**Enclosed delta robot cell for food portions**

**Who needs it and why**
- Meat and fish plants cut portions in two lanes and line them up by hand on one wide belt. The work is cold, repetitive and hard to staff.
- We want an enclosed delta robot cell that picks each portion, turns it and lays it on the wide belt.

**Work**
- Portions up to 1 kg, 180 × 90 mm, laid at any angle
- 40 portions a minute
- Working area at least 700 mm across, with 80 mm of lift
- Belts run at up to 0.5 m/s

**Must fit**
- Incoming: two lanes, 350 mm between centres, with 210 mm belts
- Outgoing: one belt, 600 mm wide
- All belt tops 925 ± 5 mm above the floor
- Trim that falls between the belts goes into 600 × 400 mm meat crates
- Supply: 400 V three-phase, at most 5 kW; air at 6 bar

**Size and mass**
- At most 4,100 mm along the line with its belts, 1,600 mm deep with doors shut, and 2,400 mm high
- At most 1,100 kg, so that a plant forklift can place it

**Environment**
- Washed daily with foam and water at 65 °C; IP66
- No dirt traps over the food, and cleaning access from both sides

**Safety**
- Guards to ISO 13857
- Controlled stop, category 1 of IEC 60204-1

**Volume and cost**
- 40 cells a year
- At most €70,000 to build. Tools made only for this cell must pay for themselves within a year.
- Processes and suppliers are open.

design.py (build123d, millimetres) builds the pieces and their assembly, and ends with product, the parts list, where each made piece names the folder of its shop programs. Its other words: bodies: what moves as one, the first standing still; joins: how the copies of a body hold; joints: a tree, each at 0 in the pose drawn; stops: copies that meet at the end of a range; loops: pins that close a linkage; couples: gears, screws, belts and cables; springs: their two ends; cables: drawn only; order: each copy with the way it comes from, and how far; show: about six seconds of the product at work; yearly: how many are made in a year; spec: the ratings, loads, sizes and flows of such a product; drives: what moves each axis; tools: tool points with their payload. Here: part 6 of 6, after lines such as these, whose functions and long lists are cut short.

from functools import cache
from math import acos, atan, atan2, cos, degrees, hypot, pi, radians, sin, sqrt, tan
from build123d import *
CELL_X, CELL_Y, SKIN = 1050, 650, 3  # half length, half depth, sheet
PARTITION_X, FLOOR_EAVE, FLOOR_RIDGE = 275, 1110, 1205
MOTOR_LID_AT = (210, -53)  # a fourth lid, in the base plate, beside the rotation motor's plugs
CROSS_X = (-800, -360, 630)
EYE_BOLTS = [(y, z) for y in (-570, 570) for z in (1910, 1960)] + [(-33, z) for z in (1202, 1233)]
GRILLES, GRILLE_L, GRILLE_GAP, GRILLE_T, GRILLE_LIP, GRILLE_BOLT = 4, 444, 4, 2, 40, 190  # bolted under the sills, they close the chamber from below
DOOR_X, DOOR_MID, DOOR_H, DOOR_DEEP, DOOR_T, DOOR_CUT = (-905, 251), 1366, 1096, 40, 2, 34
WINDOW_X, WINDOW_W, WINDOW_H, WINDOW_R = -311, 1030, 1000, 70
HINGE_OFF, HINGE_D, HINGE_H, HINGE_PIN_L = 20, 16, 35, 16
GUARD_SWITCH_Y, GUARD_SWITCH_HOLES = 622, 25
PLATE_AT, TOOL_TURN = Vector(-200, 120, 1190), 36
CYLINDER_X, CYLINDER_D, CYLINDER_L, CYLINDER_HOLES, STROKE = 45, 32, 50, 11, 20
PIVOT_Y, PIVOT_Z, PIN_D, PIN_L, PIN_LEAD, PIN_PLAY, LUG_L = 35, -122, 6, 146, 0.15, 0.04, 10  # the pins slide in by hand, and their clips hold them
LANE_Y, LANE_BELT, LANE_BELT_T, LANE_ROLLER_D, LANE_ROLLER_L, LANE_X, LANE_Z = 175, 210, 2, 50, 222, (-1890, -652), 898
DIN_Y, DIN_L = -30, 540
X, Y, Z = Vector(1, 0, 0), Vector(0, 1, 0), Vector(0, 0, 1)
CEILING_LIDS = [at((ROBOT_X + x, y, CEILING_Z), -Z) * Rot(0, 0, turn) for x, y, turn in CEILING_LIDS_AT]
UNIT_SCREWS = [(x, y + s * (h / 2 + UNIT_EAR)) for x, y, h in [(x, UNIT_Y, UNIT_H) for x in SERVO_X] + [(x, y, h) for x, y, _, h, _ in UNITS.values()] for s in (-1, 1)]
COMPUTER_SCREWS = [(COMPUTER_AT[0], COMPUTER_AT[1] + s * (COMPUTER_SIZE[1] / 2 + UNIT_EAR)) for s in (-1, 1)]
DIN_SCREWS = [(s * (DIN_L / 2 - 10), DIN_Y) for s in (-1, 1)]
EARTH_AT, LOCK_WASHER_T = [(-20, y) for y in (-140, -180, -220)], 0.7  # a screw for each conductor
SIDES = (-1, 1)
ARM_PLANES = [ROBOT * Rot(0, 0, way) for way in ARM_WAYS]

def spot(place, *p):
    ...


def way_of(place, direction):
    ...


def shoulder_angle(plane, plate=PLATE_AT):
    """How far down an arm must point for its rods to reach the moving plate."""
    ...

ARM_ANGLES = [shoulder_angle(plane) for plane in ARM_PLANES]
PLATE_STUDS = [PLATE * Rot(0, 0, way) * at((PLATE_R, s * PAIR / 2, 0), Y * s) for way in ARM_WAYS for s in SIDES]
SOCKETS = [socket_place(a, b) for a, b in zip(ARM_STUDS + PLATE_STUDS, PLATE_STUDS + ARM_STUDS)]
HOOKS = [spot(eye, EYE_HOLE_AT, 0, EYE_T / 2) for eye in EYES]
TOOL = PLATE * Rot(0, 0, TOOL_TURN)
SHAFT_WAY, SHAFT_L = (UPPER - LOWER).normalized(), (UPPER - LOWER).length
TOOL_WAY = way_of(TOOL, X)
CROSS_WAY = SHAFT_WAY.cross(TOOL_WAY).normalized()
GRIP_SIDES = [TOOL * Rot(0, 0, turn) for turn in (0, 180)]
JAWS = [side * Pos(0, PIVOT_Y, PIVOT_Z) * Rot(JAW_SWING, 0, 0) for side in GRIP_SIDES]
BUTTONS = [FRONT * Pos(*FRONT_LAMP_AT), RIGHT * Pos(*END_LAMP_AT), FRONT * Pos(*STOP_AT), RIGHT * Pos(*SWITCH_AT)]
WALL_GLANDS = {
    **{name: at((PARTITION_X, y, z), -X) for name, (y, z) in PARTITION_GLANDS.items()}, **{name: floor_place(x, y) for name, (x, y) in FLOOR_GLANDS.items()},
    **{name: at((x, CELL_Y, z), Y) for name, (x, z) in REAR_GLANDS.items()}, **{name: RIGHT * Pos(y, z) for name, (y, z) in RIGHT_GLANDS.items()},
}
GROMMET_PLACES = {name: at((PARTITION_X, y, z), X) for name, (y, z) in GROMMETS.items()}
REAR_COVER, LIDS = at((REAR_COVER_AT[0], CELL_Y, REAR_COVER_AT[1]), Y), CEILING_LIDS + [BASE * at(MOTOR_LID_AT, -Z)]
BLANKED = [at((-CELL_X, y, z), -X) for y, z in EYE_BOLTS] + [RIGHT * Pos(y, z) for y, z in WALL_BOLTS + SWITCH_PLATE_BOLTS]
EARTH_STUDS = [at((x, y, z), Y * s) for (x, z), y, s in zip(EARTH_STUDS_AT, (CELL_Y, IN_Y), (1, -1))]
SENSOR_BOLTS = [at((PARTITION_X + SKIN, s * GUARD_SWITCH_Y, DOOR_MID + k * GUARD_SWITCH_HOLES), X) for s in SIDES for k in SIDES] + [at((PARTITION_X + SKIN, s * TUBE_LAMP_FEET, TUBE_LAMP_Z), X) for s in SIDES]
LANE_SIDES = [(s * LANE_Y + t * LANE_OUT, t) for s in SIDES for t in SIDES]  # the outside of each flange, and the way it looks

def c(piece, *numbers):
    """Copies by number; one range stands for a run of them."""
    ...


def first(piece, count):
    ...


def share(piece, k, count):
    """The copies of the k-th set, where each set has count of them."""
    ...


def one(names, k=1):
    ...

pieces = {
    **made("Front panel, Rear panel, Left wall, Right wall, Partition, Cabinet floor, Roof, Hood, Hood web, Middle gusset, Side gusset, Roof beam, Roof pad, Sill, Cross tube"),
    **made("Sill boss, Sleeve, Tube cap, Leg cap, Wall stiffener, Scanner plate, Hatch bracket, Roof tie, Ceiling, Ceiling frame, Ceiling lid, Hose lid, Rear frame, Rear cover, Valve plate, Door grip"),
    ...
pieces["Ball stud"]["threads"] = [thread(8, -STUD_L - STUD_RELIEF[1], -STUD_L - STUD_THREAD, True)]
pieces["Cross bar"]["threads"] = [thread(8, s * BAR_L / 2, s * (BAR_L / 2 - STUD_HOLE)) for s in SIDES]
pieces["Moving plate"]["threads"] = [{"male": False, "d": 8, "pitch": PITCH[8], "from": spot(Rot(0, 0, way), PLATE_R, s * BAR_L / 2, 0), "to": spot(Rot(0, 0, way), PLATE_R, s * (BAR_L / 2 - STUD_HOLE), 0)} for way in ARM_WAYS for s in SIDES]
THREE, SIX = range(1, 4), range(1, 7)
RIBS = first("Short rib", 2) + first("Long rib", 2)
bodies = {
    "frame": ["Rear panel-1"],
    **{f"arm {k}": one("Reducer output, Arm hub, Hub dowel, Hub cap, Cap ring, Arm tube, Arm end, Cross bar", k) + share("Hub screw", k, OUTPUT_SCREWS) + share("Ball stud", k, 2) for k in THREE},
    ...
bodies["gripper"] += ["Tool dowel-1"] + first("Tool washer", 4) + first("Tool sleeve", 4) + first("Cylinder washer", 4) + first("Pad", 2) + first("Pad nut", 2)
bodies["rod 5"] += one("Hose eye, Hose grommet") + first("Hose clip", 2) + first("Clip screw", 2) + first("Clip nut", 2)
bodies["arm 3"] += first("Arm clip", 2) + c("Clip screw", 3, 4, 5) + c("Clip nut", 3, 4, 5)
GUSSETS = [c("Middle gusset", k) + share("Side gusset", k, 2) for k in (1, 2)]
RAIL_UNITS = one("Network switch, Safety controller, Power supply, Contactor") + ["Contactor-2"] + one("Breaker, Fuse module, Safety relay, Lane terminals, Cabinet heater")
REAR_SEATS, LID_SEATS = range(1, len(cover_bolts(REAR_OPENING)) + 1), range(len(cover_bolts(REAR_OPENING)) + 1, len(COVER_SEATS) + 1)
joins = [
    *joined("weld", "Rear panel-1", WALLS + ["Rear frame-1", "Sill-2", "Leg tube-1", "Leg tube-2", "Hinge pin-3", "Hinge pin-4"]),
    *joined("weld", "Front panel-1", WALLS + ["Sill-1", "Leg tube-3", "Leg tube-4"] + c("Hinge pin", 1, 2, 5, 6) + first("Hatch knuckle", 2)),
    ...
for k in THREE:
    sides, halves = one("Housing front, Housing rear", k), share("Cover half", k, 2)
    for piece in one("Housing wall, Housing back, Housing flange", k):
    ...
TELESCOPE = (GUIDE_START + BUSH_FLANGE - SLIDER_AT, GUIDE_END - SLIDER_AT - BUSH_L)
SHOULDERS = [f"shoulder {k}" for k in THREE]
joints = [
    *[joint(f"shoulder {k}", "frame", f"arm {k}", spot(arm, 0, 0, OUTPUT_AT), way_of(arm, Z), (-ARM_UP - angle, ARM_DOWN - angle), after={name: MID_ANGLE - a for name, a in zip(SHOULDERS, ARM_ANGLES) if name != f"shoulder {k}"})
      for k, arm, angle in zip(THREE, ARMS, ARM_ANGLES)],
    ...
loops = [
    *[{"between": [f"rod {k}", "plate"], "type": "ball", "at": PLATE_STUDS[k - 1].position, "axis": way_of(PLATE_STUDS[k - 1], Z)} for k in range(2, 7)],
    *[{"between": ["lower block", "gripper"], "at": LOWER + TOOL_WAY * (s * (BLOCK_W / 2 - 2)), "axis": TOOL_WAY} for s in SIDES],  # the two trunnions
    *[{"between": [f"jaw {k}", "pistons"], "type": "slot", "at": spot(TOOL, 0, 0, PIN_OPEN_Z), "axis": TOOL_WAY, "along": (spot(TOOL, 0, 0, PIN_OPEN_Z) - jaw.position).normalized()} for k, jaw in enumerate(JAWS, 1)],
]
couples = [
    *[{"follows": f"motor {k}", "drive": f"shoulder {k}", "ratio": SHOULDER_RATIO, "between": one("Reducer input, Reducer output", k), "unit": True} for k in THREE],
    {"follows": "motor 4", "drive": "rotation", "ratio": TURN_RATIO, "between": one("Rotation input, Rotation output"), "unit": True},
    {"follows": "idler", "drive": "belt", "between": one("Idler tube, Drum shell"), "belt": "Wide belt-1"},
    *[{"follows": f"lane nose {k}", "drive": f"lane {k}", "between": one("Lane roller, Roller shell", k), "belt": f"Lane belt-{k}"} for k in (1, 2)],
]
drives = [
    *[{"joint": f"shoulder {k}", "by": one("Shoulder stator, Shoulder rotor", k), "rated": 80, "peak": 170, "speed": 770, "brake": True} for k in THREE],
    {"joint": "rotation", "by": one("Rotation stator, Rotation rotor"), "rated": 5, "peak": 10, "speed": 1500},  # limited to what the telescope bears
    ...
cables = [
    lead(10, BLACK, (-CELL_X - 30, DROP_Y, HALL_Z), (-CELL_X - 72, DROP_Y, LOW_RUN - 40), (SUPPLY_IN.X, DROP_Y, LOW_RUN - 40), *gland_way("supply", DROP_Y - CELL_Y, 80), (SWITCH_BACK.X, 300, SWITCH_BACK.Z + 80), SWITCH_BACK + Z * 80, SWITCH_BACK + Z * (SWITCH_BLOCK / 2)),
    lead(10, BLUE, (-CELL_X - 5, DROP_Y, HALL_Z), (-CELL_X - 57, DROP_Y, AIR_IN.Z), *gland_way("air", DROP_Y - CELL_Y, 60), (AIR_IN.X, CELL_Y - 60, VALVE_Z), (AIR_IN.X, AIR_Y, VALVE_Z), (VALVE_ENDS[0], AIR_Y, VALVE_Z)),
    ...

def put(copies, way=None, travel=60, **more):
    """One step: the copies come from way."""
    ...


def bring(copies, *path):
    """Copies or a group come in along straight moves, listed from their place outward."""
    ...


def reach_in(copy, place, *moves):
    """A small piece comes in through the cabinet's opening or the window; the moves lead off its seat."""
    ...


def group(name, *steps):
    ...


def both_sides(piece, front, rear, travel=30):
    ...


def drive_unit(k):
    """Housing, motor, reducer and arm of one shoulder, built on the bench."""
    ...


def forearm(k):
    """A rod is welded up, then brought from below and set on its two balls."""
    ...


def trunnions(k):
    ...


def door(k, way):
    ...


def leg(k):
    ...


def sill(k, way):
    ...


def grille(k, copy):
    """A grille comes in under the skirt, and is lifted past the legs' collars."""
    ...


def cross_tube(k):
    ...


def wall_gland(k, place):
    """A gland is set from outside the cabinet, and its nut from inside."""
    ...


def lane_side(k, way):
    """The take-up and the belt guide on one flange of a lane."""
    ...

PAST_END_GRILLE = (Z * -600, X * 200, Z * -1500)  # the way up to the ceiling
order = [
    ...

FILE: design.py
    put(one("Left wall, Right wall, Partition"), -Y), put("Wall stiffener-1", -Y, 800), put("Cabinet floor-1", -Y, 1300), put(first("Plate rail", 2), -Y, 450),
    put(first("Roof beam", 2), Z, 150), put(first("Roof tie", 2), Z), put(first("Roof pad", 6), -Z), put("Roof-1", Z), put(first("Hood web", 2), Z), put(GUSSETS[0] + GUSSETS[1], Z), put("Hood-1", Z),
    group("ceiling", put("Ceiling-1"), put(first("Ceiling frame", len(CEILING_LIDS)), Z), put("Scanner plate-1", -Z), put("Valve plate-1", Y)), put("@ceiling", -Z, 2100),
    group("front", put("Front panel-1"), put(c("Leg tube", 3, 4), Y), put(c("Leg cap", 3, 4), Z), *sill(1, Y), put("Hatch bracket-1", Y), put(c("Hinge pin", 1, 2, 5, 6), -Y)),
    put("@front", -Y, 200), put(first("End grille", 2), -Z, 520), put(c("Hinge pin", 3, 4), Y), put("Stay post-1", Y), put("Stay post-2", -Y), put("Lug-5", -X), put("Switch plate-1", X),
    group("hatch", put("Hatch-1"), put(first("Hatch pin", 2), -Y), *[put(f"Hatch knuckle-{k}", X if k % 2 else -X) for k in range(1, 5)]),
    put("@hatch", -Y), put("Hatch key-1", Y), put("Knob-1", -Y), put("Nut M6-1", Y),
    *[step for k in range(1, 5) for step in leg(k)],
    put(first("Blanking bolt", len(EYE_BOLTS)), -X), put(c("Blanking bolt", range(len(EYE_BOLTS) + 1, len(BLANKED) + 1)), X),
    *[reach_in(f"Nut M8-{k}", place, way_of(place, Z) * -200, Z * (60 if place.position.X > 0 else -60)) for k, place in enumerate(BLANKED, 1)],
    *[reach_in(f"Grommet-{k}", place, X * 60, Vector(0, 60 - place.position.Y, -20)) for k, place in enumerate(GROMMET_PLACES.values(), 1)],
    *[step for k, place in enumerate(WALL_GLANDS.values(), 1) for step in wall_gland(k, place)],
    bring("Door switch-3", Y * 120, Z * -2000), *[bring(copy, X * -30, Y * 120, Z * -2000) for copy in first("Bracket bolt", 2)],
    put("Earth stud-1", Y), *[reach_in(copy, EARTH_STUDS[0], Y * -60) for copy in one("Toothed washer M6, Earth nut")],
    reach_in("Earth stud-2", EARTH_STUDS[1], Y * -60), put("Toothed washer M6-2", Y), put("Earth nut-2", Y),
    put("Stop collar-1", -Y), put(["Signal lamp-1", "Stop button-1"], -Y), put(["Signal lamp-2", "Main switch-1"], X, 70),
    bring("Panel nut-5", Y * 100, Z * -100, Y * 230, Z * -2000), bring("Panel nut-7", Y * 330, X * -150, Z * -2000), *[reach_in(f"Panel nut-{k}", BUTTONS[k - 5], X * -90) for k in (6, 8)], reach_in("Switch block-1", BUTTONS[3], X * -90),
    *[reach_in(f"Door switch-{k}", Pos(PARTITION_X, s * GUARD_SWITCH_Y, DOOR_MID), X * -100) for k, s in enumerate(SIDES, 1)],
    *[bring(copies, *PAST_END_GRILLE) for copies in ("Scanner-1", c("Sensor bolt", 7, 8))],
    put("Guard switch-1", -X), *[bring(copy, X * 200, Y * 40 * n, Z * -900) for n, copy in enumerate(c("Sensor bolt", 9, 10), 1)],
    *[bring(copy, Y * 40, Z * -2100) for copy in one("Dump valve, Air valve") + first("Valve bolt", 4)],
    group("screen arm", put("Screen arm-1"), put("Screen flange-1", -X), put("Screen flange-2", -Y)),
    put("@screen arm", X), put(first("Flange bolt", 4), X),
    put(one("Terminal, Display bed, Display, Reset button, Power button, Port cap"), -Y), put(share("Flange bolt", 2, 4), Y),
    *[step for k in THREE for step in drive_unit(k)],
    group("gear motor 4", put(one("Rotation reducer, Rotation output, Rotation input")), put(one("Rotation stator, Rotation rotor, Rotation encoder"), Z), put(first("Rotation screw", 4), Z, 130), put("Rotation clamp screw-1", Y)),
    group("rotation drive", put("Rotation cup-1"), put("Cup flange-1", Z), put(first("Cup flange screw", 4), Z), put("@gear motor 4", Z, 160), put(first("Cup screw", 4), -Z), put("Rotation seal-1", -Z)),
    put("Base plate-1", -Z, 2000), put(first("Base bolt", 6), -Z), put("@rotation drive", -Z, 2100), put(first("Cup bolt", 4), -Z),
    *[bring(copy, Vector(MOTOR_LID_AT[0] - 50, 0, 0), Y * MOTOR_LID_AT[1], Z * -2100) for copy in first("Rotation plug", 2)],
    group("hose lid", put("Hose lid-1"), put(first("Hose gland", 2), -Z), put(c("Gland nut", len(WALL_GLANDS) + 1, len(WALL_GLANDS) + 2), Z)),
    *[bring(copies, *PAST_END_GRILLE) for copies in (first("Ceiling gasket", len(LIDS)), "@hose lid", first("Ceiling lid", len(LIDS) - 1), c("Cover bolt", LID_SEATS))],
    bring("Tube lamp-1", X * -20, Z * -1800), *[reach_in(f"Sensor bolt-{k}", place, X * 40) for k, place in enumerate(SENSOR_BOLTS, 1)],
    *[step for k in THREE for step in (bring(f"@drive {k}", *PAST_END_GRILLE), put(share("Housing bolt", k, 4), -Z))],
    group(
        "telescope", put("Centre rod-1"), put("Slider-1", -SHAFT_WAY), put(first("Guide bush", 3), -SHAFT_WAY), put(first("Guide circlip", 3), SHAFT_WAY), put(first("Guide rod", 3), -SHAFT_WAY, 220),
        group("top holder", put("End holder-2"), put("Centre bush-1", -SHAFT_WAY), put("Centre circlip-1", SHAFT_WAY)), put("@top holder", SHAFT_WAY, 230), put(share("Guide screw", 2, 3), SHAFT_WAY),
        group("bottom holder", put("End holder-1"), put("Holder stub-1", -SHAFT_WAY)), put("@bottom holder", -SHAFT_WAY), put(first("Guide screw", 3), -SHAFT_WAY),
        put("Fork-2", SHAFT_WAY), put("Fork-3", -SHAFT_WAY), put(c("Cross pin", 2, 3), CROSS_WAY),
        put("Joint block-1", SHAFT_WAY), put("Joint block-2", -SHAFT_WAY), *trunnions(2), *trunnions(3), put("Fork-1", Z), put("Fork-4", -Z), *trunnions(1), *trunnions(4),
    ),
    put("@telescope", -Z, 40), put("Cross pin-1", TOOL_WAY, 35),
    *[group(f"jaw {k}", put(f"Jaw-{k}"), put(share("Jaw lever", k, 2), way_of(JAWS[k - 1], -Y))) for k in (1, 2)],
    group(
        "gripper", put("Gripper body-1"), put(first("Tool sleeve", 4), Z), *[put(f"Pad nut-{k}", way_of(side, X), 40) for k, side in enumerate(GRIP_SIDES, 1)], put(first("Pad", 2), -Z),
        put(one("Cylinder, Piston"), Z, 130), put(one("Cylinder, Piston", 2), Z, 130), put(first("Cylinder washer", 4), -Z), put(first("Cylinder screw", 4), -Z),
    ),
    group("upper cap", put("Bearing cap-1"), put("Wrist seal-1", Z)), group("lower cap", put("Lower cap-1"), put("Wrist seal-2", -Z)),
    group(
        "moving plate", put("Moving plate-1"), *[put(f"Ball stud-{k + 6}", way_of(stud, Z), 20) for k, stud in zip(SIX, PLATE_STUDS)],
        put(one("Bearing outer, Bearing inner"), Z), put("@upper cap", Z), put("@lower cap", -Z), put(first("Cap screw", 3), Z), put("Spindle-1", -Z),
        put("Tool dowel-1", -Z), put("@gripper", -Z), put(first("Tool washer", 4), -Z, 130), put(first("Tool screw", 4), -Z, 130), put("@jaw 1", -Z), put("@jaw 2", way_of(GRIP_SIDES[1], Y)), put(first("Gripper pin", 3), TOOL_WAY, 160), put(first("Pin clip", 6), -Z, 100),
    ),
    put("@moving plate", -Z, 40), put("Cross pin-4", TOOL_WAY, 35),
    *[step for k in SIX for step in forearm(k)],
    *[put(f"Spring-{k + 1}", way_of(SOCKETS[2 * k], Z), 30) for k in range(6)],
    group("cross tube 1", *cross_tube(1), put(first("Rail foot", 2), -X)),
    *[group(f"cross tube {k}", *cross_tube(k), put(share("Lug", k - 1, 2), Z)) for k in (2, 3)],
    bring("@cross tube 1", Z * 290, X * 30, Y * -2.2 * CELL_Y), *[bring(f"@cross tube {k}", Z * 205, X * (WINDOW_X - WINDOW_W / 3 - x), Y * -2.2 * CELL_Y) for k, x in enumerate(CROSS_X[1:], 2)],
    *[bring(f"Cross tube screw-{k}", Z * 100, Vector(100, -150 * SIDES[(k - 1) % 2], 0), Z * -1000) for k in SIX],
    group(
        "idler", put("Idler tube-1"), *both_sides("Idler end", [1], [2]), put("Idler core-1", Y, 620),
        *both_sides("Idler bush", [1], [2]), put("Idler axle-1", Y, 700), *both_sides("Idler seal", [1], [2]),
    ),
    group(
        "conveyor", put("Conveyor rail-1"), put("Rail cap-1", -X), put("Rail cap-2", X), put(first("Hanger", 6) + one("End plate, Drive plate"), -Y), put(first("Upper tie", 3) + first("Lower tie", 2) + first("Tie", 4), Y),
        group("rear rail", put("Conveyor rail-2"), put("Rail cap-3", -X), put("Rail cap-4", X), put(share("Hanger", 2, 6) + one("End plate, Drive plate", 2), Y)), put("@rear rail", Y),
        put(c("Tie", 5, 6), -Z), put(first("Return strip", 2), X, 1400), put(c("Strip screw", range(16, 20)), Z, 50), put(first("Strip", 3) + first("Edge strip", 2), Z), put(first("Strip screw", 15), Z),
        put("@idler", -X, 200), put(one("Drum stator, Drum shell"), X, 200), *both_sides("Axle washer", [1], [2]), *both_sides("Tie bolt", [range(1, 5)], [range(5, 9)]),
        put(first("Nose guide", 4), Z), *both_sides("Guide bolt", (1, 2, 5, 6), (3, 4, 7, 8)), put("Wide belt-1", in_place="wound"),  # each belt is laid round its rollers and pinned
    ),
    bring("@conveyor", (0, 0, 42), (1750, 0, 0)), put(first("Stay", 2), -Z, 400), *both_sides("Conveyor bolt", [range(1, 4)], [range(4, 7)]), put("Stay bolt-1", Y), put("Stay bolt-2", -Y),
    *[group(f"lane roller {k}", put(f"Lane roller-{k}"), put(f"Lane axle-{k}", Y, 240)) for k in (1, 2)],
    *[group(f"lane tie {k}", put(f"Lane tie-{k}"), *both_sides("Tie collar", [2 * k - 1], [2 * k], 50)) for k in (1, 2)],
    group(
        "lanes", put("@lane tie 1"), put(first("Lane rail", 2), -Z), put("@lane tie 2", Z), put("Lane grille-1", -Z), put(first("Lane bed", 2), Z), put(first("Take-up lug", 4), Z),
        *[step for k in (1, 2) for step in (put(f"@lane roller {k}", Z), put(one("Roller stator, Roller shell", k), -X))],
        *[step for k, (_, t) in enumerate(LANE_SIDES, 1) for step in lane_side(k, Y * t)], *both_sides("Nut M12", (1, 3), (2, 4)), put(first("Lane belt", 2), in_place="wound"),
    ),
    put("@lanes", -X, 500), put(first("Rail bolt", 2), X), *both_sides("Lane brace", [1], [2]), *both_sides("Brace bolt", (1, 2), (3, 4)), put("Stay-3", Z), put(c("Stay bolt", 3, 4), Y), put(f"Nut M8-{len(BLANKED) + 1}", -Y, 15),
    bring("Trim tray-1", Z * 60, X * -1400),
    group("guard", put("Guard-1"), put("Guard mouth-1", -X), put("Guard handle-1", Z), put("Guard finger-1", -Z), put("Guard key-1", Y)), put("@guard", Z, 280),
    group(
        "electrics", put("Mounting plate-1"), put(first("Standoff", 4), Y), put(first("Servo drive", 4) + one("Belt inverter, Braking resistor, Mains filter, Computer, DIN rail") + first("Toothed washer M5", 3), -Y),
        put(first("Unit screw", len(UNIT_SCREWS + COMPUTER_SCREWS + DIN_SCREWS + EARTH_AT)), -Y), *[put(copy, X, DIN_L) for copy in RAIL_UNITS], put("Output board-1", -Y), put(first("Board screw", 4), -Y),
    ),
    put("@electrics", -Y, 480), put(first("Plate screw", 4), -Y), put("Rear gasket-1", Y), put(c("Cover spacer", REAR_SEATS), Y), put("Rear cover-1", Y), put(c("Cover bolt", REAR_SEATS), Y),
    door(1, Y), door(2, -Y), bring("@door 1", (0, 0, HINGE_PIN_L + 1), (0, -150, 0)), bring("@door 2", (0, 0, HINGE_PIN_L + 1), (0, 150, 0)),
    group(
        "cabinet door", put("Cabinet door-1"), put(share("Hinge socket", 3, 2), X), put(RIBS[:2], Y), put(RIBS[2:] + ["Door earth stud-1"], Y), put("Cabinet gasket-1", Y), put("Toothed washer M6-3", Y), put("Earth nut-3", Y),
        *[put(one("Lock housing, Lock spindle", k), -Y) for k in range(1, 5)], put(first("Panel nut", 4), Y), put(first("Lock cam", 4), Y), put(first("Cam bolt", 4), Y),
    ),
    bring("@cabinet door", (0, 0, HINGE_PIN_L + 1), (0, -150, 0)),
    group("hopper", put("Chute cheek-1"), put(first("Chute", 2) + ["Chute baffle-1"], X), put("Chute cheek-2", X)), group("chute grille", put("Chute grille-1"), put("@hopper", Z, 200)),
    *[step for k, copy in enumerate(["@chute grille"] + first("Grille", GRILLES - 1), 1) for step in grille(k, copy)],
    group("trolley", put("Trolley tray-1"), *[put(one("Castor, Castor wheel", k), -Z) for k in range(1, 5)], put(first("Castor bolt", 4), Z), put("Crate-1", Z), put("Crate-2", Z)),
    put("@trolley", -Y, 1100),
]




def pose(x, y, z, **more):
    """The shoulder values that bring the moving plate to a point."""
    return {**{name: round(shoulder_angle(plane, Vector(x, y, z)) - angle, 1) for name, plane, angle in zip(SHOULDERS, ARM_PLANES, ARM_ANGLES)}, **more}


def belts(steps):
    return {"belt": 180 * steps, "lane 1": 360 * steps, "lane 2": 360 * steps}


PICK_X, PLACE_X, PICK_Z, LIFT_Z, TOP_Z = -730, -170, 1142, 1200, 1235
show = []
for turn, y in enumerate((-LANE_Y, LANE_Y)):
    over = ((PICK_X + PLACE_X) / 2, y / 4, TOP_Z)
    show += [
        {"move": {**pose(*over, rotation=0), **belts(4 * turn + 1)}, "seconds": 0.4},
        {"move": {**pose(PICK_X, y, LIFT_Z, rotation=-TOOL_TURN), **belts(4 * turn + 2)}, "seconds": 0.4},
        {"move": pose(PICK_X, y, PICK_Z), "seconds": 0.25},
        {"move": {"grip": STROKE}, "seconds": 0.2},
        {"move": pose(PICK_X, y, LIFT_Z), "seconds": 0.25},
        {"move": {**pose(*over, rotation=45 - TOOL_TURN), **belts(4 * turn + 3)}, "seconds": 0.4},
        {"move": {**pose(PLACE_X, y / 2, LIFT_Z, rotation=90 - TOOL_TURN), **belts(4 * turn + 4)}, "seconds": 0.4},
        {"move": pose(PLACE_X, y / 2, PICK_Z), "seconds": 0.25},
        {"move": {"grip": 0}, "seconds": 0.2},
        {"move": pose(PLACE_X, y / 2, LIFT_Z), "seconds": 0.25},
    ]
show.append({"move": pose(*PLATE_AT, rotation=0), "seconds": 0.3})

product = {
    "name": "Enclosed delta robot cell for food portions",
    "yearly": 40,
    "pieces": pieces,
    "bodies": bodies,
    "joins": joins,
    "joints": joints,
    "loops": loops,
    "couples": couples,
    "drives": drives,
    "tools": [{"on": "Gripper body-1", "at": spot(TOOL, 0, 0, PIVOT_Z - 70), "payload_kg": 1}],  # beside the gripper's own 1.1 kg
    "stops": [
        {"joint": "telescope", "at": TELESCOPE[0], "between": ["Guide bush-1", "End holder-1"]},
        {"joint": "telescope", "at": TELESCOPE[1], "between": ["Guide bush-1", "End holder-2"]},
        *[{"joint": "grip", "at": end, "between": one("Piston, Cylinder")} for end in (0, STROKE)],
        *[{"joint": name, "at": 0, "between": pair} for name, pair in (("front door", one("Door frame, Front panel")), ("rear door", ["Door frame-2", "Rear panel-1"]), ("cabinet door", one("Cabinet door, Front panel")), ("hatch", one("Hatch, Front panel")))],
    ],
    "springs": [{"copy": f"Spring-{k + 1}", "from": [f"rod {2 * k % 6 + 1}", HOOKS[2 * k]], "to": [f"rod {2 * k % 6 + 2}", HOOKS[2 * k + 1]]} for k in range(6)],
    "cables": cables,
    "order": order,
    "show": show,
    "spec": {"grams": 870000, "volts": 400, "watts": 5000, "ip": 66, "hot": {"Cabinet heater-1": 60}},
}
